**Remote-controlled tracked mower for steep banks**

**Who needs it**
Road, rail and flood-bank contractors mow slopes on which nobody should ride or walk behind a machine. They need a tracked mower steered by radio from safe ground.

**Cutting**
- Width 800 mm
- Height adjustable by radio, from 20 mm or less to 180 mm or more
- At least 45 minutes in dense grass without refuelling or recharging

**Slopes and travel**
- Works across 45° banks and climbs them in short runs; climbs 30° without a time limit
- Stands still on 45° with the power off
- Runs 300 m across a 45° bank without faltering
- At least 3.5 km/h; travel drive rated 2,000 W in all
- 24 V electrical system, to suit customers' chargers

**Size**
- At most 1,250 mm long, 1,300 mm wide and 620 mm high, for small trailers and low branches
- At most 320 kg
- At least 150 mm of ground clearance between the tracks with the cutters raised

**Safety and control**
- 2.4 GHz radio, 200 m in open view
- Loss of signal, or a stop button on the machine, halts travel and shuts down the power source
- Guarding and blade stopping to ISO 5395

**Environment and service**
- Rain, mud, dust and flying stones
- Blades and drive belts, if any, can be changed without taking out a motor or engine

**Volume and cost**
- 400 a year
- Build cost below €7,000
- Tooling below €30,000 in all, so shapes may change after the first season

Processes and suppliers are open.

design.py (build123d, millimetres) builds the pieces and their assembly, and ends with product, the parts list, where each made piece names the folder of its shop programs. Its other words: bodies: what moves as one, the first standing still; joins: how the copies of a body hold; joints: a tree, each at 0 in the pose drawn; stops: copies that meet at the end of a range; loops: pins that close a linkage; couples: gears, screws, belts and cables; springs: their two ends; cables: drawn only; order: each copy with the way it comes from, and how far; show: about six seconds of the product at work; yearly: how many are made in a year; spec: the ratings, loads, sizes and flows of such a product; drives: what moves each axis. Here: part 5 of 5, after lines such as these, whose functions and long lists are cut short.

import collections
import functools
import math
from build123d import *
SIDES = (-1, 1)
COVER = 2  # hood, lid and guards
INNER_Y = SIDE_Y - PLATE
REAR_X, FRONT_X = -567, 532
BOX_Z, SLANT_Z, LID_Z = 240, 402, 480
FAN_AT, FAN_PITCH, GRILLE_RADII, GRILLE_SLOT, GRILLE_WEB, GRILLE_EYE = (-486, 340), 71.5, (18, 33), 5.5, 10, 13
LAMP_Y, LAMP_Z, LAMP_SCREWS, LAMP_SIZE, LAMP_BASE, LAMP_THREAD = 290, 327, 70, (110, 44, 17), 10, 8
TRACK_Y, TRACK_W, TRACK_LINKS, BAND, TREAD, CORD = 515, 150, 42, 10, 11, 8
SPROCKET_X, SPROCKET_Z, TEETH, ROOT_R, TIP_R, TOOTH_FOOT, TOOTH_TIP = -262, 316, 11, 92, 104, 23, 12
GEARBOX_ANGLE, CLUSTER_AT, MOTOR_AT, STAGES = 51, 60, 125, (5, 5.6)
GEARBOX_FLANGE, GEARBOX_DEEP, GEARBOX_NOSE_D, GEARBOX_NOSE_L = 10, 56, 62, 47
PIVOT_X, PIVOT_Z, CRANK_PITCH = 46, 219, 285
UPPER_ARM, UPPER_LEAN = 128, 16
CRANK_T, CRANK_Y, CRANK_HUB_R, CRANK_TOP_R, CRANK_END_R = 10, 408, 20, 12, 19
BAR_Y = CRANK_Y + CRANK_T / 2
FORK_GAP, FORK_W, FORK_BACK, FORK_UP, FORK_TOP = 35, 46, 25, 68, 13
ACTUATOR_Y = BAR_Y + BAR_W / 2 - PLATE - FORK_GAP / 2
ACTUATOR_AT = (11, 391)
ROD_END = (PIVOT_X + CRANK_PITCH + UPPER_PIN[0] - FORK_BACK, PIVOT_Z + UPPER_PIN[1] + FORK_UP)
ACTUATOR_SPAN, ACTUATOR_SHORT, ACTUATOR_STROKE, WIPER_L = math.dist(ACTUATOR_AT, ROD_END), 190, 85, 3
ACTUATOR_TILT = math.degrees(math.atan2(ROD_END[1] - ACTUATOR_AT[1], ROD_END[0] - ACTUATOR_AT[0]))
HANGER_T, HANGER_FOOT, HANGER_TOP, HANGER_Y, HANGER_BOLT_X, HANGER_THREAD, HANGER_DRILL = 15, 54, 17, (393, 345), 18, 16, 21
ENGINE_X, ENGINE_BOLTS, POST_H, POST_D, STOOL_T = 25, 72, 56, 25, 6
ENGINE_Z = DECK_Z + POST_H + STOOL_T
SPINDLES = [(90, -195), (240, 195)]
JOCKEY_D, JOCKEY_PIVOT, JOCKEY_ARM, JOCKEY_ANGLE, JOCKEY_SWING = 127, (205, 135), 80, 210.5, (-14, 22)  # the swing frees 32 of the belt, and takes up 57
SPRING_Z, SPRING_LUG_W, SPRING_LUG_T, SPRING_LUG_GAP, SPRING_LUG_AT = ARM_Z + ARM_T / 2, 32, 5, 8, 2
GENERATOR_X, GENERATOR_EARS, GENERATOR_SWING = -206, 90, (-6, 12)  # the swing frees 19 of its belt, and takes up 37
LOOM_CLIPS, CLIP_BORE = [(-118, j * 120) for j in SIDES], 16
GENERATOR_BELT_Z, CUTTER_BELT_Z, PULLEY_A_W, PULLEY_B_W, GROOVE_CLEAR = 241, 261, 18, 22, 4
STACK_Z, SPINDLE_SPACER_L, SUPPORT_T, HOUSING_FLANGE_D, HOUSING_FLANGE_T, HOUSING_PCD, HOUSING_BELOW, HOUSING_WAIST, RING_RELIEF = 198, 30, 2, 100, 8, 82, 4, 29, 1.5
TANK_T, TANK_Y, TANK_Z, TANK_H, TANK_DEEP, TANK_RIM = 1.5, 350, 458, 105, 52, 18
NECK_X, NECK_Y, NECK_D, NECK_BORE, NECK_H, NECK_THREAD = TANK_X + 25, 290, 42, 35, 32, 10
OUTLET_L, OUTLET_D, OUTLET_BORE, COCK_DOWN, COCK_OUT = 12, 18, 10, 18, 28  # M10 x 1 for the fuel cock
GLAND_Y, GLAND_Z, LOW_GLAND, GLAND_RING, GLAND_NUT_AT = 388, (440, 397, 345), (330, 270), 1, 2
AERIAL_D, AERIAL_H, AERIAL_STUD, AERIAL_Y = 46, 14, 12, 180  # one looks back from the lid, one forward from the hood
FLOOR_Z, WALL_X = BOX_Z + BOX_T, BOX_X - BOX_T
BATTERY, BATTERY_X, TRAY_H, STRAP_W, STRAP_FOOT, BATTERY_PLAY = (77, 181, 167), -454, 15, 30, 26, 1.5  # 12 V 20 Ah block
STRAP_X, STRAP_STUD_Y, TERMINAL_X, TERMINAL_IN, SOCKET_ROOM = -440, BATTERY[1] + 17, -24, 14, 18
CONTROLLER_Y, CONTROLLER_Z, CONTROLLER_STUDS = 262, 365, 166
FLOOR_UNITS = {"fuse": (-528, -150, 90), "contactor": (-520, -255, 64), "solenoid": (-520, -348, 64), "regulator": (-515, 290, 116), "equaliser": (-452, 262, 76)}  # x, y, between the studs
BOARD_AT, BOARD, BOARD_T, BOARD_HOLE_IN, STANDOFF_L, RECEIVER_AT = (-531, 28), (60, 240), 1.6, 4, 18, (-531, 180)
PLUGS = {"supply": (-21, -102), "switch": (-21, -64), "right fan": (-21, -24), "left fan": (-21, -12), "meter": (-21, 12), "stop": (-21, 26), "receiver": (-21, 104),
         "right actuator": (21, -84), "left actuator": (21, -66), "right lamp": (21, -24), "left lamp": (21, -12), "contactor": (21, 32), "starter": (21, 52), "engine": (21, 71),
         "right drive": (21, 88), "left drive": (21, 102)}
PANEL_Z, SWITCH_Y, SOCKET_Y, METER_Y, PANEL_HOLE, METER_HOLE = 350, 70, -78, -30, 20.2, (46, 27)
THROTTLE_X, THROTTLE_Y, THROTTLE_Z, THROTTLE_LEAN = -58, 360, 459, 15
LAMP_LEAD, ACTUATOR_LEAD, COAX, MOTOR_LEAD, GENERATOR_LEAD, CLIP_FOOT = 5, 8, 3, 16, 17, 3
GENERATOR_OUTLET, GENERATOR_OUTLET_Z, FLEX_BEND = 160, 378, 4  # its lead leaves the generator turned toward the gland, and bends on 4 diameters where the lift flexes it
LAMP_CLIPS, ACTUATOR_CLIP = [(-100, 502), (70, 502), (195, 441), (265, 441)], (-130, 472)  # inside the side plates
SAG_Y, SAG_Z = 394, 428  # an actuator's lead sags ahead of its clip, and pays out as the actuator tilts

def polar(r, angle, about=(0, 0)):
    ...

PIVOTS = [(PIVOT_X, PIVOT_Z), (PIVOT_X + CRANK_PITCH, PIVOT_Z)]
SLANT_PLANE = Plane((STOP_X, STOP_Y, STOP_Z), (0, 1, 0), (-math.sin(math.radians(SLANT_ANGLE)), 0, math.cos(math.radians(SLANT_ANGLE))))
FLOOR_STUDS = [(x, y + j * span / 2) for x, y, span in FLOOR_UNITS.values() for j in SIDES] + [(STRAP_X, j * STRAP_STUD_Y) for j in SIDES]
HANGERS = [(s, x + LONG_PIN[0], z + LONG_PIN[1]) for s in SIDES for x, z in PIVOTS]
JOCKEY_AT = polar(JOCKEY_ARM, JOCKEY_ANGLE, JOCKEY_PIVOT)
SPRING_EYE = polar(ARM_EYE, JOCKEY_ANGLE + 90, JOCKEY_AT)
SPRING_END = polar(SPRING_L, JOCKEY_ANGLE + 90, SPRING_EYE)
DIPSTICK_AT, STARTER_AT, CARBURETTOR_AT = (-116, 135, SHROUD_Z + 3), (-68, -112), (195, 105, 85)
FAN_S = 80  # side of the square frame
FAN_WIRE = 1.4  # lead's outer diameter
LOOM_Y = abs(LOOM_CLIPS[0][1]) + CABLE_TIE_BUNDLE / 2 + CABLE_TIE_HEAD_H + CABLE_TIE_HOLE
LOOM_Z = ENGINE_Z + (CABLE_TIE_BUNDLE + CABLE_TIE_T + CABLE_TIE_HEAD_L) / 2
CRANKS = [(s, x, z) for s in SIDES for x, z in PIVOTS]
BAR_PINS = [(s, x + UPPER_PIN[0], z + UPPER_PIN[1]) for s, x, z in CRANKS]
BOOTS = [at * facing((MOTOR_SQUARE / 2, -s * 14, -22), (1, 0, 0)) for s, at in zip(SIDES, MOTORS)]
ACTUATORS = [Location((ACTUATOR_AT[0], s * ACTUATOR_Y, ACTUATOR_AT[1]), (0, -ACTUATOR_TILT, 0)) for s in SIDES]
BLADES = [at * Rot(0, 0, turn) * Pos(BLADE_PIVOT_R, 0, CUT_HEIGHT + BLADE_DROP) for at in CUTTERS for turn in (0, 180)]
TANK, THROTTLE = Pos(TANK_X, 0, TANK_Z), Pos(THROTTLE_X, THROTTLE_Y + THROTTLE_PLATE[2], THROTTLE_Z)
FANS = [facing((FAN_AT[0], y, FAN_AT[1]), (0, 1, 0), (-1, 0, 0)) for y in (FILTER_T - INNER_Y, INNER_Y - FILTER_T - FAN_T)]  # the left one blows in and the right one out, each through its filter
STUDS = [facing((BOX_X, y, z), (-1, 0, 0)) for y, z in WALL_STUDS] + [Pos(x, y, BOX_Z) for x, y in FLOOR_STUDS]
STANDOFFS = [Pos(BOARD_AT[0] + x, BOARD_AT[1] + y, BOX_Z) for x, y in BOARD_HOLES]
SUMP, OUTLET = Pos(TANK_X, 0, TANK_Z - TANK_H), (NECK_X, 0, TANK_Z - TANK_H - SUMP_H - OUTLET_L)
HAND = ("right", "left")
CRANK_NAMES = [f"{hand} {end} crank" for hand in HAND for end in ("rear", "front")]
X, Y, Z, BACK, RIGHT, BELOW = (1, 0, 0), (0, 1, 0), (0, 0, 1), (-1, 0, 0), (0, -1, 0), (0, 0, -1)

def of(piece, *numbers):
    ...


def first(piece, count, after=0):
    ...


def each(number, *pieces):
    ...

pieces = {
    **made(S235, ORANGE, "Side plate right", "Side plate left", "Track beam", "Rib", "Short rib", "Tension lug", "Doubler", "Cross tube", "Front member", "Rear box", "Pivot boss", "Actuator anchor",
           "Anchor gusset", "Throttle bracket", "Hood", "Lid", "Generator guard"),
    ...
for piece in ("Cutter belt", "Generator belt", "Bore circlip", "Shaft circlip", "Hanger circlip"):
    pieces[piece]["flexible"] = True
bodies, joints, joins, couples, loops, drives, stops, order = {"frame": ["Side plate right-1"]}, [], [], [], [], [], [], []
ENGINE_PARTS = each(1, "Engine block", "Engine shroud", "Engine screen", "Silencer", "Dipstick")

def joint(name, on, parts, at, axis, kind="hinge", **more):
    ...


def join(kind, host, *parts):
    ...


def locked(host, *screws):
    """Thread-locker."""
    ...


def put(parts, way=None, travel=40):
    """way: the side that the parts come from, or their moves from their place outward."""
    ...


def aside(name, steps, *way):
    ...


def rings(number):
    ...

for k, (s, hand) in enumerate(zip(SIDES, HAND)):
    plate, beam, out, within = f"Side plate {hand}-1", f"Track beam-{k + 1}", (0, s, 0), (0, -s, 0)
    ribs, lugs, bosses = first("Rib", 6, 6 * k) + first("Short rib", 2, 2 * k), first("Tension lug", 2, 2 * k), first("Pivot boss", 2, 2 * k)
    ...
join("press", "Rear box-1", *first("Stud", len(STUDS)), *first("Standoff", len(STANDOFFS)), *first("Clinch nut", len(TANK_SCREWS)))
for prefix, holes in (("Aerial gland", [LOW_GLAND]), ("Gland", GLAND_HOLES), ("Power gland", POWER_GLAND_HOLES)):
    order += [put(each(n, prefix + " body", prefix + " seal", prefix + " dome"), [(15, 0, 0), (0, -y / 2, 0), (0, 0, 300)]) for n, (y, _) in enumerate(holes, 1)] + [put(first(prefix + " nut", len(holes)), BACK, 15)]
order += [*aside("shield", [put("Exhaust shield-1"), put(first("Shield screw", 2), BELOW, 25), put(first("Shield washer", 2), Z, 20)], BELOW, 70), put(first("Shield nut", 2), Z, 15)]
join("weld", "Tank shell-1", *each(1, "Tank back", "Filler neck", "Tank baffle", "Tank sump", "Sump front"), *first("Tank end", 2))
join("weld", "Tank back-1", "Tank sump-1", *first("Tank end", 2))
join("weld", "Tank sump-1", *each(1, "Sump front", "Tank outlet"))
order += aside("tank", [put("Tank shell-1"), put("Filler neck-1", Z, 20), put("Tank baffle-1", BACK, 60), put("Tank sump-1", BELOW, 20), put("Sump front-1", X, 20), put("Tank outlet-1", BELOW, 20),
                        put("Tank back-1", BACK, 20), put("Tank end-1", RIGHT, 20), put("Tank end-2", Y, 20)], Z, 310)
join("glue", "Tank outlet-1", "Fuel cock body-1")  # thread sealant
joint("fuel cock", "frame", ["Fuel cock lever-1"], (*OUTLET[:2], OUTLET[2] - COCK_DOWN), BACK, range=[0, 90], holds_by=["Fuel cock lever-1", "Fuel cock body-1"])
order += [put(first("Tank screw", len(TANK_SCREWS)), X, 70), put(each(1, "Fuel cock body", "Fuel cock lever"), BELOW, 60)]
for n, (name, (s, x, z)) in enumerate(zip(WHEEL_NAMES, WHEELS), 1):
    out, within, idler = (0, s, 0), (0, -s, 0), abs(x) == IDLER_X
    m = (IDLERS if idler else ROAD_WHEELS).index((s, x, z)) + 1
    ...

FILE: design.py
# ---- travel drives
for k, (s, hand) in enumerate(zip(SIDES, HAND)):
    n, out, within = k + 1, (0, s, 0), (0, -s, 0)
    sprocket, cluster, rotor = (f"{hand} {part}" for part in ("sprocket", "cluster gear", "motor rotor"))
    fixed = [f"Gearbox case {hand}-1", *each(n, "Output seal", "Motor housing", "Motor stator", "Motor brake", "Motor cowl", "Motor boot"), *first("Output bearing", 2, 2 * k), *first("Motor bearing", 2, 2 * k)]
    joint(sprocket, "frame", each(n, "Sprocket", "Output shaft", "Sprocket washer", "Sprocket nut"), (SPROCKET_X, s * TRACK_Y, SPROCKET_Z), Y)
    for name, part, along in ((cluster, "Cluster gear", CLUSTER_AT), (rotor, "Motor rotor", MOTOR_AT)):
        x, z = polar(along, GEARBOX_ANGLE, (SPROCKET_X, SPROCKET_Z))
        joint(name, "frame", each(n, part), (x, s * (INNER_Y - GEARBOX_DEEP), z), Y)
    couples += [{"follows": cluster, "drive": sprocket, "ratio": -STAGES[0], "between": each(n, "Cluster gear", "Output shaft"), "unit": True},
                {"follows": rotor, "drive": cluster, "ratio": -STAGES[1], "between": each(n, "Motor rotor", "Cluster gear"), "unit": True}]
    drives.append({"joint": sprocket, "by": each(n, "Motor stator", "Motor rotor"), "rated": 84, "peak": 185, "speed": 640, "brake": True})  # 49 A rated, 110 A peak
    locked(fixed[0], *first("Gearbox bolt", 3, 3 * k))
    order += [put(fixed + each(n, "Output shaft", "Cluster gear", "Motor rotor"), [(0, -160 * s, 0), (0, 0, 300)]), put(first("Gearbox washer", 4, 4 * k), out, 10),
              put(first("Gearbox bolt", 3, 3 * k) + each(n, "Gearbox through bolt"), out, 35), put(f"Gearbox nut-{n}", within, 20),
              put(f"Sprocket-{n}", out, 70), put(f"Sprocket washer-{n}", out, 25), put(f"Sprocket nut-{n}", out, 20)]

# ---- lift
REACH = (PIVOTS[1][0] - FORK_BACK - ACTUATOR_AT[0], PIVOT_Z + FORK_UP - ACTUATOR_AT[1])  # from an actuator's rear eye to the centre that its rod's eye swings about


def swing_at(length):
    """How far the cranks are turned forward at that length of the actuators."""
    far = math.hypot(*REACH)
    return 90 + UPPER_LEAN - math.degrees(math.atan2(*REACH[::-1]) + math.acos((length ** 2 - far ** 2 - UPPER_ARM ** 2) / (2 * far * UPPER_ARM)))


def tilt_at(swing):
    return math.degrees(math.atan2(*polar(UPPER_ARM, 90 + UPPER_LEAN - swing, REACH)[::-1]))


END_SWITCHES = (ACTUATOR_SHORT, ACTUATOR_SHORT + ACTUATOR_STROKE)
LIFT, ROD_RANGE = [round(swing_at(length), 1) for length in END_SWITCHES], [round(length - ACTUATOR_SPAN, 1) for length in END_SWITCHES]
BACKWARD = [-swing for swing in LIFT[::-1]]
for k, (s, hand) in enumerate(zip(SIDES, HAND)):
    n, out, within = k + 1, (0, s, 0), (0, -s, 0)
    pair, bar, body, rod = (2 * k + 1, 2 * k + 2), f"{hand} drag bar", f"{hand} actuator", f"{hand} actuator rod"
    cranks = []
    for m, crank in zip(pair, first(f"Bell crank {hand}", 2)):
        _, x, z = CRANKS[m - 1]
        joint(CRANK_NAMES[m - 1], "frame", [crank, *each(m, "Pivot pin", "Pivot screw", "Bar bush", "Hanger pin", "Hanger shim", "Hanger circlip")], (x, s * CRANK_Y, z), Y, range=LIFT)
        join("weld", crank, f"Hanger pin-{m}")
        join("press", crank, f"Bar bush-{m}")
        join("press", f"Drag bar-{n}", f"Bar pin-{m}")
        join("snap", f"Bar pin-{m}", f"Shaft circlip-{m}")
        join("snap", f"Hanger pin-{m}", f"Hanger circlip-{m}")
        locked(f"Pivot pin-{m}", f"Pivot screw-{m}")
        join("press", f"Pivot boss-{m}", f"Pivot bush-{m}")
        steps = [put(crank), put(f"Hanger pin-{m}", within, 15), put(f"Bar bush-{m}", out, 20)]
        for h, flange in ((2 * m - 1, out), (2 * m, within)):
            join("press", f"Deck hanger-{h}", f"Hanger bush-{h}")
            steps += aside(f"hanger {h}", [put(f"Deck hanger-{h}"), put(f"Hanger bush-{h}", flange, 20)], within, 80)
        cranks.append({"group": CRANK_NAMES[m - 1], "steps": steps + [put(f"Hanger shim-{m}", within, 10), put(f"Hanger circlip-{m}", within, 10)]})
    (_, rear_x, pin_z), (_, front_x, _) = BAR_PINS[2 * k:2 * k + 2]
    joint(bar, CRANK_NAMES[pair[1] - 1], [*each(n, "Drag bar", "Rod fork", "Fork cheek", "Fork bolt"), *each(2 * n, "Eye sleeve", "Eye washer", "Eye nut"), *of("Bar pin", *pair), *of("Shaft circlip", *pair)],
          (front_x, s * BAR_Y, pin_z), Y, range=BACKWARD)
    joint(body, "frame", each(n, "Actuator housing", "Actuator tube", "Actuator wiper"), (ACTUATOR_AT[0], s * ACTUATOR_Y, ACTUATOR_AT[1]), Y, range=[round(ACTUATOR_TILT - tilt_at(swing), 1) for swing in LIFT[::-1]])
    joint(rod, body, [f"Actuator rod-{n}"], (ROD_END[0], s * ACTUATOR_Y, ROD_END[1]), (math.cos(math.radians(ACTUATOR_TILT)), 0, math.sin(math.radians(ACTUATOR_TILT))), "slide", range=ROD_RANGE)
    loops += [{"between": [bar, CRANK_NAMES[pair[0] - 1]], "at": (rear_x, s * BAR_Y, pin_z), "axis": Y}, {"between": [rod, bar], "at": (ROD_END[0], s * ACTUATOR_Y, ROD_END[1]), "axis": Y}]
    drives.append({"joint": rod, "by": each(n, "Actuator housing", "Actuator rod"), "rated": 3000, "peak": 3000, "speed": 8, "brake": True})  # it holds by its self-locking screw, not by a brake
    join("weld", f"Rod fork-{n}", *each(n, "Drag bar", "Fork cheek"))
    order += [put(of("Pivot bush", *pair), within, 15),
              *aside(f"{hand} linkage", [put(f"Drag bar-{n}"), put(f"Rod fork-{n}", Z, 20), put(f"Fork cheek-{n}", within, 20), *cranks, *[put("@" + CRANK_NAMES[m - 1], BELOW, 50) for m in pair],
                                        put(of("Bar pin", *pair), out, 30), put(of("Shaft circlip", *pair), within, 10)], within, 40),
              put(of("Pivot pin", *pair), out, 35), put(of("Pivot screw", *pair), within, 20)]
    order += aside(body, [put(each(n, "Actuator housing", "Actuator tube", "Actuator wiper", "Actuator rod")), put(of("Eye sleeve", *pair), out, 45)], [(32, 0, 2.4), (0, 0, 25.8), (0, -60 * s, 0), (0, 0, 150)])
    order += [put(f"Anchor spacer-{n}", [(0, 0, 35), (0, -90 * s, 0), (0, 0, 150)]), put(of("Eye washer", *pair), out, 10), put(each(n, "Anchor bolt", "Fork bolt"), out, 75), put(of("Eye nut", *pair), within, 20)]

# ---- deck, engine and cutters
DECK_WELDED = first("Deck skirt", 2) + first("Deck stiffener", 2) + ["Spring lug-1"]
DECK_PARTS = [*each(1, "Deck top", "Engine plate", "Engine bolt", "Engine screw", "Tail pipe", "Generator guard", "Generator stator", "Generator belt", "Cutter belt", "Belt guard", "Belt fence right", "Belt fence left",
                    "Jockey pivot", "Jockey washer", "Jockey pivot bolt", "Jockey nut", "Jockey spring"),
              *DECK_WELDED, *ENGINE_PARTS, *first("Generator washer", 2, 1), *first("Generator bolt", 2), *first("Bearing outer ring", 4, 16),
              *[c for piece, count in (("Deck hanger", 8), ("Hanger bush", 8), ("Hanger washer", 16), ("Hanger bolt", 16), ("Curtain", 2), ("Curtain strip", 2), ("Curtain bolt", 8), ("Curtain nut", 8), ("Engine post", 4), ("Post bolt", 4),
                                       ("Plate leg", 2), ("Leg washer", 2), ("Leg bolt", 2), ("Guard bolt", 2), ("Guard nut", 4), ("Spindle housing", 2), ("Housing bolt", 8), ("Housing nut", 8), ("Belt guard bolt", 8), ("Belt guard nut", 8),
                                       ("Guard post", 2), ("Guard post washer", 2), ("Post screw", 4), ("Plate screw", 2), ("Loom tie", 2), ("Hatch cover", 2), ("Hatch nut", 4), ("Hatch screw", 4)) for c in first(piece, count)]]
# The generator swings in its slot to tighten its belt; it is then bolted fast, and counts as part of the deck
joint("deck", CRANK_NAMES[1], DECK_PARTS, (HANGERS[1][1], -HANGER_Y[0], HANGERS[1][2]), Y, range=BACKWARD)
loops += [{"between": ["deck", CRANK_NAMES[m]], "at": (HANGERS[m][1], HANGERS[m][0] * HANGER_Y[0], HANGERS[m][2]), "axis": Y} for m in (0, 2, 3)]
joint("crankshaft", "deck", each(1, "Crankshaft", "Drive pulley", "Crankshaft spacer", "Crankshaft washer", "Crankshaft bolt"), (ENGINE_X, 0, ENGINE_Z), BELOW)
joint("generator", "deck", each(1, "Generator rotor", "Generator pulley", "Generator washer", "Pulley screw"), (GENERATOR_X, 0, ENGINE_Z), BELOW)
joint("jockey arm", "deck", each(1, "Jockey arm", "Jockey bush", "Jockey post", "Jockey hub", "Jockey bolt"), (*JOCKEY_PIVOT, SPRING_Z), Z, range=JOCKEY_SWING)
joint("jockey", "jockey arm", ["Jockey wheel-1"], (*JOCKEY_AT, CUTTER_BELT_Z), BELOW)
stops += [{"joint": "jockey arm", "at": swing, "between": ["Jockey bolt-1", "Deck top-1"]} for swing in JOCKEY_SWING]
drives.append({"joint": "crankshaft", "by": ["Engine block-1", "Crankshaft-1"], "rated": 28, "peak": 30, "speed": 21600})
couples += [{"follows": "generator", "drive": "crankshaft", "between": ["Generator pulley-1", "Drive pulley-1"], "belt": "Generator belt-1"},
            {"follows": "jockey", "drive": "crankshaft", "between": ["Jockey wheel-1", "Drive pulley-1"], "belt": "Cutter belt-1", "crossed": True}]
join("weld", "Deck top-1", *DECK_WELDED)
join("weld", "Engine plate-1", *first("Plate leg", 2))
join("weld", "Silencer-1", "Tail pipe-1")
join("press", "Deck top-1", *first("Hatch nut", 4))
join("press", "Jockey arm-1", "Jockey bush-1")
locked("Engine block-1", "Engine bolt-1", "Engine screw-1", *first("Post bolt", 2))
locked("Crankshaft-1", "Crankshaft bolt-1")
locked("Generator rotor-1", "Pulley screw-1")
locked("Jockey arm-1", "Jockey bolt-1")
for n in (1, 2):
    locked(f"Plate leg-{n}", f"Leg bolt-{n}")
for h in range(8):
    locked(f"Deck hanger-{h + 1}", *first("Hanger bolt", 2, 2 * h))
deck_steps = [put("Deck top-1"), put(first("Deck skirt", 2) + ["Deck stiffener-1"], BELOW, 50), put(["Deck stiffener-2", "Spring lug-1"], Z, 20), put(first("Hatch nut", 4), Z, 10)]
cutter_steps = []

for k, (hand, at) in enumerate(zip(HAND, SPINDLES)):
    n, pair, lower, upper = k + 1, (2 * k + 1, 2 * k + 2), 17 + 2 * k, 18 + 2 * k
    housing, hub, disc, spindle, pulley = each(n, "Spindle housing", "Cutter hub", "Cutter disc", "Spindle", "Spindle pulley")
    joint(f"{hand} cutter", "deck", [hub, disc, spindle, pulley, *each(n, "Spindle spacer", "Support washer", "Spindle washer", "Spindle bolt"), *of("Bearing inner ring", lower, upper),
                                     *[c for piece in ("Spindle key", "Blade bolt", "Blade nut") for c in of(piece, *pair)]], (*at, STACK_Z), BELOW)
    couples.append({"follows": f"{hand} cutter", "drive": "crankshaft", "between": [pulley, "Drive pulley-1"], "belt": "Cutter belt-1"})
    for m in pair:
        joint(f"blade {m}", f"{hand} cutter", [f"Blade-{m}"], tuple(BLADES[m - 1].position), Z)
    join("weld", disc, hub)
    locked(spindle, f"Spindle bolt-{n}")
    join("press", spindle, *of("Spindle key", *pair))
    join("press", housing, *of("Bearing outer ring", lower, upper))
    deck_steps += aside(f"{hand} housing", [put(housing), put(rings(lower), BELOW, 25), put(f"Spindle spacer-{n}", Z, 50), put(rings(upper), Z, 20)], Z, 50)
    deck_steps += [put(first("Housing bolt", 4, 4 * k), BELOW, 30), put(first("Housing nut", 4, 4 * k), Z, 20)]
    cutter_steps += aside(f"{hand} spindle", [put(spindle), put(f"Spindle key-{pair[0]}", X, 6), *aside(f"{hand} cutter", [
        put(disc), put(hub, Z, 20), put(of("Blade", *pair), BELOW, 10), put(of("Blade bolt", *pair), BELOW, 30), put(of("Blade nut", *pair), Z, 20)], Z, 100)], BELOW, 110)
    cutter_steps += [put(f"Support washer-{n}", Z, 25), put(f"Spindle key-{pair[1]}", X, 6), put(pulley, Z, 35), put(f"Spindle washer-{n}", Z, 10), put(f"Spindle bolt-{n}", Z, 25)]
deck_steps += [
    put("Jockey pivot-1", Z, 10), *aside("jockey arm", [put("Jockey arm-1"), put("Jockey bush-1", BELOW, 15)], Z, 20), put("Jockey washer-1", Z, 10), put("Jockey pivot bolt-1", Z, 45), put("Jockey nut-1", BELOW, 20),
    put("Jockey spring-1", Z, 30), put("Jockey post-1", Z, 10), put(each(1, "Jockey hub", "Jockey wheel"), Z, 30), put("Jockey bolt-1", Z, 60),
    put(each(1, "Belt fence right", "Belt fence left") + first("Guard post", 2), Z, 80), put(first("Belt guard bolt", 6, 2), Z, 20), put(first("Guard post washer", 2), BELOW, 5), put(first("Belt guard nut", 6, 2) + first("Post screw", 2), BELOW, 15),
    *cutter_steps, put(first("Engine post", 4), Z, 20),
    *aside("power unit", [
        put("Engine plate-1"), put(first("Plate leg", 2), BELOW, 20), put(each(1, "Generator stator", "Generator rotor"), Z, 60), put("Generator pulley-1", BELOW, 30), put(first("Generator washer", 3), BELOW, 10),
        put(first("Generator bolt", 2) + ["Pulley screw-1"], BELOW, 25), put("Generator guard-1", Z, 130), put(first("Guard bolt", 2), BELOW, 30), put(first("Guard nut", 2, 2), Z, 20),
        put(first("Loom tie", 2), Z, 10), put(first("Plate screw", 2), Z, 15), put(ENGINE_PARTS + ["Crankshaft-1"], Z, 100), put(each(1, "Engine bolt", "Engine screw"), BELOW, 30), put("Tail pipe-1", Y, 25),
        put("Drive pulley-1", BELOW, 80), put("Crankshaft spacer-1", BELOW, 40), put("Crankshaft washer-1", BELOW, 20), put("Crankshaft bolt-1", BELOW, 40)], Z, 110),
    put(first("Leg washer", 2), BELOW, 5), put(first("Post bolt", 4) + first("Leg bolt", 2), BELOW, 85), put(first("Guard nut", 2), Z, 25),
    # Each endless belt is pushed under the engine plate as a bight, and passed down through the hatch round the crankshaft's end; the cutters' is then dropped over its pulleys with the jockey pulled back
    {"put": ["Generator belt-1"], "in_place": "wound"}, {"put": ["Cutter belt-1"], "in_place": "wound"},
    *[put(cover, [(0, 0, -9), (25 * i, 0, 0), (0, 40, 0), (0, 0, -60)]) for cover, i in zip(first("Hatch cover", 2), (1, -1))], put(first("Hatch screw", 4), BELOW, 15),
    put("Belt guard-1", [(0, 0, 3), (360, 0, 0)]), put(first("Belt guard bolt", 2) + first("Post screw", 2, 2), Z, 20), put(first("Belt guard nut", 2), BELOW, 12),
    *[step for k, way in enumerate((BACK, X)) for step in (put(f"Curtain-{k + 1}", way, 10), put(f"Curtain strip-{k + 1}", way, 10), put(first("Curtain bolt", 4, 4 * k), way, 25),
                                                           put(first("Curtain nut", 4, 4 * k), (-way[0], 0, 0), 12))],
]
order += aside("deck", deck_steps, BELOW, 480) + [put(first("Hanger washer", 16), BELOW, 5), put(first("Hanger bolt", 16), BELOW, 25)]
order += [{"put": [track], "in_place": "wound"} for track in first("Track", 2)]

# ---- controls and covers
join("weld", "Hood-1", *first("Weld nut", 10))
join("weld", "Lid-1", *first("Weld nut", 6, 10))
join("glue", "Rear box-1", "Receiver-1")  # foam tape
join("glue", "Battery tray-1", *first("Battery liner", 4))
join("glue", "Battery strap-1", "Battery pad-1", *first("Battery liner", 2, 4))
join("snap", "Lid-1", "Voltmeter-1")
join("glue", "Lid-1", "Lid seal-1", "Top gasket-1")
join("press", "Charging socket-1", "Socket cap-1")
joint("throttle", "frame", ["Throttle lever-1"], tuple(THROTTLE.position), Y, range=[-32 - THROTTLE_LEAN, 32 - THROTTLE_LEAN], holds_by=["Throttle lever-1", "Throttle housing-1"])
joint("stop button", "frame", ["Stop button head-1"], tuple(SLANT_PLANE.origin), tuple(-SLANT_PLANE.z_dir), "slide", range=[0, 4], holds_by=["Stop button head-1", "Stop button body-1"])
for k, (s, hand) in enumerate(zip(SIDES, HAND)):
    joint(f"{hand} fan", "frame", [f"Fan rotor-{k + 1}"], (FAN_AT[0], s * INNER_Y, FAN_AT[1]), Y)
    fan = [put(each(k + 1, "Fan frame", "Fan rotor", "Fan leads")), put(first("Fan nut", 2, 4 * k), BACK, 15), put(first("Fan nut", 2, 4 * k + 2), X, 15), put(f"Fan filter-{k + 1}", (0, s, 0), 10)]
    order += aside(f"{hand} fan", fan, [(0, -5 * s, 0), (-120, 0, 0)]) + [put(first("Fan screw", 4, 4 * k), (0, s, 0), 25)]
    clips, gaskets = first(("Lamp lead clip", "Twin lead clip")[k], 4) + [f"Actuator lead clip-{k + 1}"], each(k + 1, "Hood gasket", "Lid gasket")
    join("glue", f"Side plate {hand}-1", *clips, *gaskets)
    order += [put(clips[:2], [(0, -5 * s, 0), (0, 0, -30), (0, -40 * s, 0)]), put(clips[2:] + gaskets, (0, -s, 0), 40)]
LID_OUT, OVER_BOARD = tuple(SLANT_PLANE.z_dir), [(0, 0, 45), (-160, 0, 0)]
order += [
    put(each(1, "Fuel cap", "Fuel keys"), Z, 20), put(each(1, "Throttle housing", "Throttle lever"), [(0, 6, 0), (0, 0, 90)]), put("Throttle screw-1", RIGHT, 15),
    put("Equaliser-1", Z, 30), put(first("Flange nut", 2, len(STUDS) - 4), Z, 12), put(first("Motor controller", 2), BACK, 30), put(first("Flange nut", 4), BACK, 12),
    *aside("tray", [put("Battery tray-1"), put(first("Battery liner", 4), Z, 15)], [(0, 0, 20), (-160, 0, 0)]), put(each(1, "Fuse box", "Contactor", "Starter solenoid", "Regulator", "Control board", "Receiver"), Z, 30),
    put(first("Flange nut", len(FLOOR_STUDS) - 4, 4), Z, 12), put(first("Board screw", len(STANDOFFS)), Z, 12), *[put(battery, OVER_BOARD) for battery in first("Battery", 2)],
    *aside("strap", [put("Battery strap-1"), put(["Battery pad-1", *first("Battery liner", 2, 4)], BELOW, 180)], OVER_BOARD), put(first("Flange nut", 2, len(STUDS) - 2), Z, 12),
    *aside("lid", [put("Lid-1"), put(first("Weld nut", 3, 10), Y, 15), put(first("Weld nut", 3, 13), RIGHT, 15), put(each(1, "Stop button body", "Stop button head"), LID_OUT, 45),
                   put("Stop button nut-1", tuple(-SLANT_PLANE.z_dir), 45), put(each(1, "Main switch", "Charging socket", "Voltmeter", "Aerial"), BACK, 30), put("Socket cap-1", BACK, 10),
                   put(first("Panel nut", 2) + each(1, "Aerial nut", "Lid seal"), X, 25), put("Top gasket-1", BELOW, 10)], [(0, 0, 5), (-160, 0, 0)]),
    *aside("hood", [put("Hood-1"), put(first("Weld nut", 5), Y, 15), put(first("Weld nut", 5, 5), RIGHT, 15), *[put(each(n, "Lamp body", "Lamp lens"), X, 15) for n in (1, 2)],
                    put("Aerial-2", X, 15), put(first("Lamp screw", 4) + ["Aerial nut-2"], BACK, 12)], X, 400),
    put(first("Cover screw", 5) + first("Cover screw", 3, 10), RIGHT, 20), put(first("Cover screw", 5, 5) + first("Cover screw", 3, 13), Y, 20), put(first("Cover screw", 4, 16), Z, 20),
]


# ---- wiring inside the box
def laid(body, d, corners, bend):
    """Straight runs between corners (x, y, z), each rounded to bend diameters unless a fourth number gives its own."""
    bends = [(*corner, bend)[3] for corner in corners]
    corners = [Vector(tuple(corner)[:3]) for corner in corners]
    ways = [(b - a).normalized() for a, b in zip(corners, corners[1:])]
    points = [(corners[0], ways[0])]
    for corner, diameters, before, after in zip(corners[1:], bends[1:], ways, ways[1:]):
        cut = diameters * d * math.tan(math.radians(before.get_angle(after) / 2))
        points += [(corner - before * cut, before), (corner + after * cut, after)]
    return [[body, tuple(round(v, 1) for v in at), tuple(round(v, 3) for v in way)] for at, way in points + [(corners[-1], ways[-1])]]


def cable(d, corners, body=None, onward=(), finish="black rubber", bend=3.3):
    """It hangs free between its last corner on the frame and its first on the body."""
    return {"d": d, "finish": finish, "through": [point for on, run in (("frame", corners), (body, onward)) if run for point in laid(on, d, run, bend)]}


def plug(name, rise_to, pin=0):
    x, y = (a + b for a, b in zip(BOARD_AT, PLUGS[name]))
    return [(x, y + pin, BOX_Z + STANDOFF_L + BOARD_T), (x, y + pin, rise_to)]


def lane(name, x, z, y_to):
    """Up from a plug, aside to x, and along the box."""
    start = plug(name, z)
    return [*start, (x, start[1][1] + math.copysign(20, y_to - start[1][1]), z), (x, y_to, z)]


def post(name, dx, dy, high, rise_to):
    x, y, _ = FLOOR_UNITS[name]
    return [(x + dx, y + dy, FLOOR_Z + high), (x + dx, y + dy, rise_to)]


def block(y, back_to, z=CONTROLLER_Z + 64):
    return [(WALL_X - 53, y, z), (back_to, y, z)]


RED = "red plastic"
POLE_X, POLE_Z, END_POLE_Y = BATTERY_X + TERMINAL_X, FLOOR_Z + COVER + BATTERY[2] + 5, BATTERY[1] - TERMINAL_IN
ACTUATOR_Z, MOTOR_Z, DECK_LOOM_Z = GLAND_Z
LOOM_X, HIGH, LOW, COAX_Y = LOOM_CLIPS[0][0], LAMP_CLIPS[0][1], LAMP_CLIPS[-1][1], INNER_Y - CLIP_FOOT - LAMP_LEAD - COAX / 2


def tied(y, z=0):
    """Straight through a loom tie; behind it the lead hangs in a loop that pays out as the deck sinks."""
    return [(LOOM_X - 38, y, LOOM_Z + z), (LOOM_X + 24, y, LOOM_Z + z)]


def from_generator(r):
    """A place on the line of the generator's outlet, r from its axis."""
    return *polar(r, GENERATOR_OUTLET, (GENERATOR_X, 0)), GENERATOR_OUTLET_Z


# Rails: 24 V from two 12 V 20 Ah batteries in series, behind the 200 A main fuse; 28 V 100 A from the generator's regulator (3 x 16 mm2) to the contactor's battery stud;
#   12 V from the lower battery through a 150 A fuse for the starter, which a 5 A equaliser, behind 10 A fuses, makes good from the upper one; the charging socket behind a 10 A fuse;
#   24 V through a 20 A fuse to the board (2.5 mm2), and there through 7.5 A to each actuator, and through 5 A and the main switch (3 A) to all else; 5 V 0.5 A for processor and receiver;
#   12 V 0.5 A for the fuel solenoid. Minus is bonded to the engine, and so to the deck.
# Travel motors, 110 A peak, with their brakes and Hall sensors: one controller each, behind the contactor, by one sleeve each (3 x 10, 2 x 0.5 and 5 x 0.14 mm2).
# Actuators, 4 A each, with their own end switches: K1 and K2 right, K3 and K4 left, 2 x 1.5 and 4 x 0.25 mm2. The processor counts their Hall pulses, halts the one that leads by 0.5 mm,
#   and sets both counts at the upper end switches. Lamps: K5, behind 2 A. Contactor and fuel solenoid: K6. Starter solenoid: K7. Ignition: K8 earths it when it drops.
# Fans and voltmeter: the switched 24 V. Receiver: the processor's serial input. The stop button's first contact feeds the coils of all relays, its second the contactor and the fuel solenoid:
#   drives, lift and engine stop, and the brakes close. A pulled plug or broken lead shuts the fuel off. The blades run whenever the engine does, as on machines of this kind.
# Leads of several cores are drawn as one, to one of their terminals
cables = [
    cable(9, [(POLE_X, 7 - TERMINAL_IN, POLE_Z), (POLE_X, TERMINAL_IN - 7, POLE_Z)], finish=RED),  # battery to battery
    cable(9, [(POLE_X - 7, -END_POLE_Y, POLE_Z), (-528, -END_POLE_Y, POLE_Z), (-528, -125, 370), post("fuse", 0, 25, 38, 0)[0]], finish=RED),
    cable(9, post("fuse", 0, -25, 38, 355) + post("contactor", -15, 0, 75, 355)[::-1], finish=RED),
    cable(9, post("contactor", 15, 0, 75, CONTROLLER_Z + 64) + block(-255, 0)[:1], finish=RED),
    cable(9, [(-505, -251, 313), (-505, -228, 313), (-517, -190, 316), (-517, -110, 316), (-520, -80, 316), (-520, 190, 316), (-510, 264, 316), *block(264, -510)[::-1]], finish=RED),
    *[cable(9, [(POLE_X, END_POLE_Y + 7 * s, POLE_Z), (POLE_X, END_POLE_Y + 16 * s, POLE_Z + 1), (-460, END_POLE_Y + 48 * s, CONTROLLER_Z + 64), (-460, s * (CONTROLLER_Y - 35), CONTROLLER_Z + 64)]) for s in SIDES],
    cable(9, [*post("regulator", -23, -39, 46, 326), (-538, -150, 326), (-538, -225, 313), (-535, -251, 313)], finish=RED),
    cable(9, post("regulator", 19, -43, 46, CONTROLLER_Z + 64) + block(247, 0)[:1]),
    cable(7, [(POLE_X - 7, -TERMINAL_IN, POLE_Z), (-530, -TERMINAL_IN, POLE_Z), *post("fuse", -20, 25, 38, 390)[::-1]], finish=RED),
    cable(7, [*post("fuse", -20, -25, 38, 385), (-548, -300, 385), *post("solenoid", -15, 0, 75, 385)[::-1]], finish=RED),
    cable(GENERATOR_LEAD, [*post("regulator", -5, 39, 46, DECK_LOOM_Z), (-465, GLAND_Y, DECK_LOOM_Z), (-318, GLAND_Y, DECK_LOOM_Z, FLEX_BEND), (-295, 260, 305, FLEX_BEND), (-295, 230, 320)], "deck",
          [(-330, 112, GENERATOR_OUTLET_Z), (*from_generator(140), FLEX_BEND), from_generator(72)], bend=3.1),  # generator: it sags in a loop that pays out as the deck sinks
    cable(9, [*post("solenoid", 15, 0, 75, 375), (-455, -GLAND_Y, DECK_LOOM_Z), (-345, -GLAND_Y, DECK_LOOM_Z), (-345, -270, DECK_LOOM_Z), (-335, -225, 400)], "deck",
          [(-210, -205, 385), *tied(-LOOM_Y - 3.4), (-62, -140, 325)], RED),  # starter
    cable(7, [*block(-271, -490), (-486, -271, LOW_GLAND[1]), (-462, -328, LOW_GLAND[1]), (-350, -328, LOW_GLAND[1]), (-345, -240, 275), (-335, -205, 350)], "deck",
          [(-215, -180, 350), *tied(4.4 - LOOM_Y), (ENGINE_X - ENGINE_BOLTS, -ENGINE_BOLTS - 15, LOOM_Z)]),  # engine earth
    cable(4, [*lane("engine", -496, 345, -200), (-476, -220, 340), (-476, -300, 335), (-480, -333.6, LOW_GLAND[1]), (-338, -333.6, LOW_GLAND[1]), (-335, -245, 275), (-326, -208, 360)], "deck",
          [(-215, -178, 372), *tied(1.5 - LOOM_Y, 5.6), (-98, -85, 325), (-63, -62, 330)]),  # ignition and fuel solenoid
    cable(3, [], "deck", [(-66, -58, 336), (-95, -50, 345), (-95, 60, 345), (-20, 118, 345), (90, 118, 325), (ENGINE_X + CARBURETTOR_AT[0] - 9, CARBURETTOR_AT[1], 315)]),  # on to the solenoid
    cable(4, post("fuse", 20, 22, 38, 298) + plug("supply", 298, -3.6)[::-1], finish=RED),
    cable(4, [*plug("supply", 305, 3.6), (-502, -95, 305), (-502, -110, 402), (-500, -232, 402), *block(-232, -500)[::-1]]),
    cable(4, [*plug("switch", 298), (-529, -16, 298), (-529, SWITCH_Y, 298), (-529, SWITCH_Y, PANEL_Z), (REAR_X + 22, SWITCH_Y, PANEL_Z)], finish=RED),
    cable(3, [(REAR_X + 16, SOCKET_Y - 5.5, PANEL_Z), (-525, SOCKET_Y - 5.5, PANEL_Z), *post("fuse", 20, 4, 38, 340)[::-1]], finish=RED),
    cable(3, [(REAR_X + 16, SOCKET_Y + 5.5, PANEL_Z), (-535, SOCKET_Y + 5.5, PANEL_Z), (-535, -60, 386), (-535, 180, 386), (-505, 195, POLE_Z), (POLE_X - 6, END_POLE_Y + 4, POLE_Z)]),
    *[cable(3, [*post("fuse", 20, dy, 38, z), (-497, -115, z), (-497, 205, z), (-468, y, z), (-468, y, FLOOR_Z + 22)], finish=RED) for dy, y, z in ((-4, 246, 304), (-22, 254, 310))],  # equaliser
    cable(3, post("equaliser", -16, 0, 22, 302) + post("regulator", 28, -35, 46, 302)[::-1]),
    cable(4, [*plug("meter", PANEL_Z), (-529, 5, PANEL_Z), (-529, METER_Y, PANEL_Z), (REAR_X + 20, METER_Y, PANEL_Z)]),
    cable(4, [*plug("stop", 385), tuple(SLANT_PLANE.from_local_coords((0, 0, -60))), tuple(SLANT_PLANE.from_local_coords((0, 0, -40)))]),
    cable(3, [*plug("receiver", 284), (RECEIVER_AT[0], RECEIVER_AT[1] - 15, 284), (RECEIVER_AT[0], RECEIVER_AT[1] - 15, FLOOR_Z + 15)]),
    cable(COAX, [(-529, AERIAL_Y, FLOOR_Z + 15), (-529, AERIAL_Y, PANEL_Z), (REAR_X + AERIAL_STUD, AERIAL_Y, PANEL_Z)]),
    cable(COAX, [(RECEIVER_AT[0] + 17.5, RECEIVER_AT[1], 252), (-501, RECEIVER_AT[1], 252), (-501, 213, 262), (-424, 213, 262), (-424, 300, 262), (-434, *LOW_GLAND), (-365, *LOW_GLAND), (-365, COAX_Y, 290), (-365, COAX_Y, 476),
                 (-270, COAX_Y, HIGH), (135, COAX_Y, HIGH), (160, COAX_Y, LOW), (295, COAX_Y, LOW), (370, 389, 402), (470, 343, 374), (490, AERIAL_Y, PANEL_Z), (FRONT_X - AERIAL_STUD, AERIAL_Y, PANEL_Z)]),
    cable(4, lane("contactor", -518, 333, -210) + post("contactor", 0, 13, 67, 333)[::-1]),
    cable(4, lane("starter", -518, 360, -210)[:-1] + post("solenoid", 0, 13, 67, 360)[::-1]),
    cable(13, [(NECK_X, COCK_OUT, OUTLET[2] - COCK_DOWN), (NECK_X, 150, OUTLET[2] - COCK_DOWN), (NECK_X, 290, 290), (-270, 295, 290)], "deck",
          [(-215, 215, 305), *tied(LOOM_Y), (40, 150, 335), (150, 120, 364), (ENGINE_X + CARBURETTOR_AT[0] - 30, 115, 364)]),  # fuel hose
    cable(10, [(THROTTLE_X + 45, 377, THROTTLE_Z + 22), (90, 372, 490), (115, 345, 420), (115, 325, 360)], "deck",
          [(200, 300, 325), (255, 240, 365), (215, 190, 365), (215, CARBURETTOR_AT[1] + 40, 365)]),  # throttle
]
for k, (s, hand) in enumerate(zip(SIDES, HAND)):
    boot, socket, lead = (BOOTS[k] * Pos(0, 0, 6)).position + Vector(-3, 0, 8), (ACTUATORS[k] * Pos(22, 0, 50)).position, (FANS[k] * Pos(0, -FAN_S / 2 - 12, FAN_WIRE / 2)).position
    lamp_y, actuator_y = (s * (INNER_Y - CLIP_FOOT - d / 2) for d in (LAMP_LEAD, ACTUATOR_LEAD))
    clip_x, clip_z = ACTUATOR_CLIP
    cables += [
        cable(MOTOR_LEAD, [*block(s * 286, -515), (-515, s * GLAND_Y, MOTOR_Z), (-335, s * GLAND_Y, MOTOR_Z), (-184, s * 356, 553), boot], bend=3.1),
        cable(5, [*lane(f"{hand} drive", -520, 291, s * 195), *block(s * 236, -485, CONTROLLER_Z - 64)[::-1]]),
        cable(ACTUATOR_LEAD, [*plug(f"{hand} actuator", 444), (-497, s * 130, 444), (-497, s * (GLAND_Y - 2.5), ACTUATOR_Z), (-345, s * (GLAND_Y - 2.5), ACTUATOR_Z), (-290, s * 405, 452), (clip_x - 90, actuator_y, clip_z),
                              (clip_x + 35, actuator_y, clip_z, FLEX_BEND), (clip_x + 48, s * SAG_Y, SAG_Z, FLEX_BEND), (-45, s * SAG_Y, SAG_Z)],
              f"{hand} actuator", [socket - Vector(20, 0, 0), socket]),
        cable(LAMP_LEAD, [*plug(f"{hand} lamp", 420), (-470, BOARD_AT[1] + PLUGS[f"{hand} lamp"][1], 454), (-470, s * (GLAND_Y + 4), 454), (-440, s * (GLAND_Y + 4), ACTUATOR_Z), (-355, s * (GLAND_Y + 4), ACTUATOR_Z), (-310, lamp_y, 462), (-230, lamp_y, HIGH),
                          (135, lamp_y, HIGH), (160, lamp_y, LOW), (295, lamp_y, LOW), (370, s * 395, 400), (470, s * 350, 370), (495, s * LAMP_Y, LAMP_Z), (FRONT_X - 6, s * LAMP_Y, LAMP_Z)]),
        cable(3, [*plug(f"{hand} fan", 295), (-559, s * 60, 295), (-559, s * 372, 295), (-520, s * 396, 268), (lead.X, lead.Y - 3 * s, 268), lead]),
    ]

product = {
    "name": "Tracked radio-controlled slope mower, 800 mm cut",
    "yearly": 400,
    "pieces": pieces,
    "bodies": bodies,
    "joins": joins,
    "joints": joints,
    "stops": stops,
    "loops": loops,
    "couples": couples,
    "drives": drives,
    "springs": [{"copy": "Jockey spring-1", "from": ["jockey arm", (*SPRING_EYE, SPRING_Z)], "to": ["deck", (*SPRING_END, SPRING_Z)]}],
    "cables": cables,
    "order": order,
    "show": [
        {"move": {"right actuator rod": -55, "left actuator rod": -55, "crankshaft": 1440}, "seconds": 2},
        {"move": {"right sprocket": 720, "left sprocket": 720, "crankshaft": 4320}, "seconds": 2.5, "steady": True},
        {"move": {"right actuator rod": 10, "left actuator rod": 10, "right sprocket": 360, "left sprocket": 1080, "crankshaft": 5760}, "seconds": 2},
    ],
    "spec": {
        "size": [1100, 1180, None],
        "grams": 255000,
        "volts": 24,
        "watts": 2000,  # the two travel motors
        "loads": [{"joint": "right actuator rod", "newtons": 3000}, {"joint": "right sprocket", "newton_metres": 185},
                  {"on": "Road wheel-2", "newtons": 2000, "way": Z}],
        "flows": [{"of": "petrol", "bar": 0, "in": (NECK_X, NECK_Y, TANK_Z + NECK_H - 3), "out": (*OUTLET[:2], OUTLET[2] + OUTLET_L - 1), "bore": 6}],  # as far as the cock
    },
}
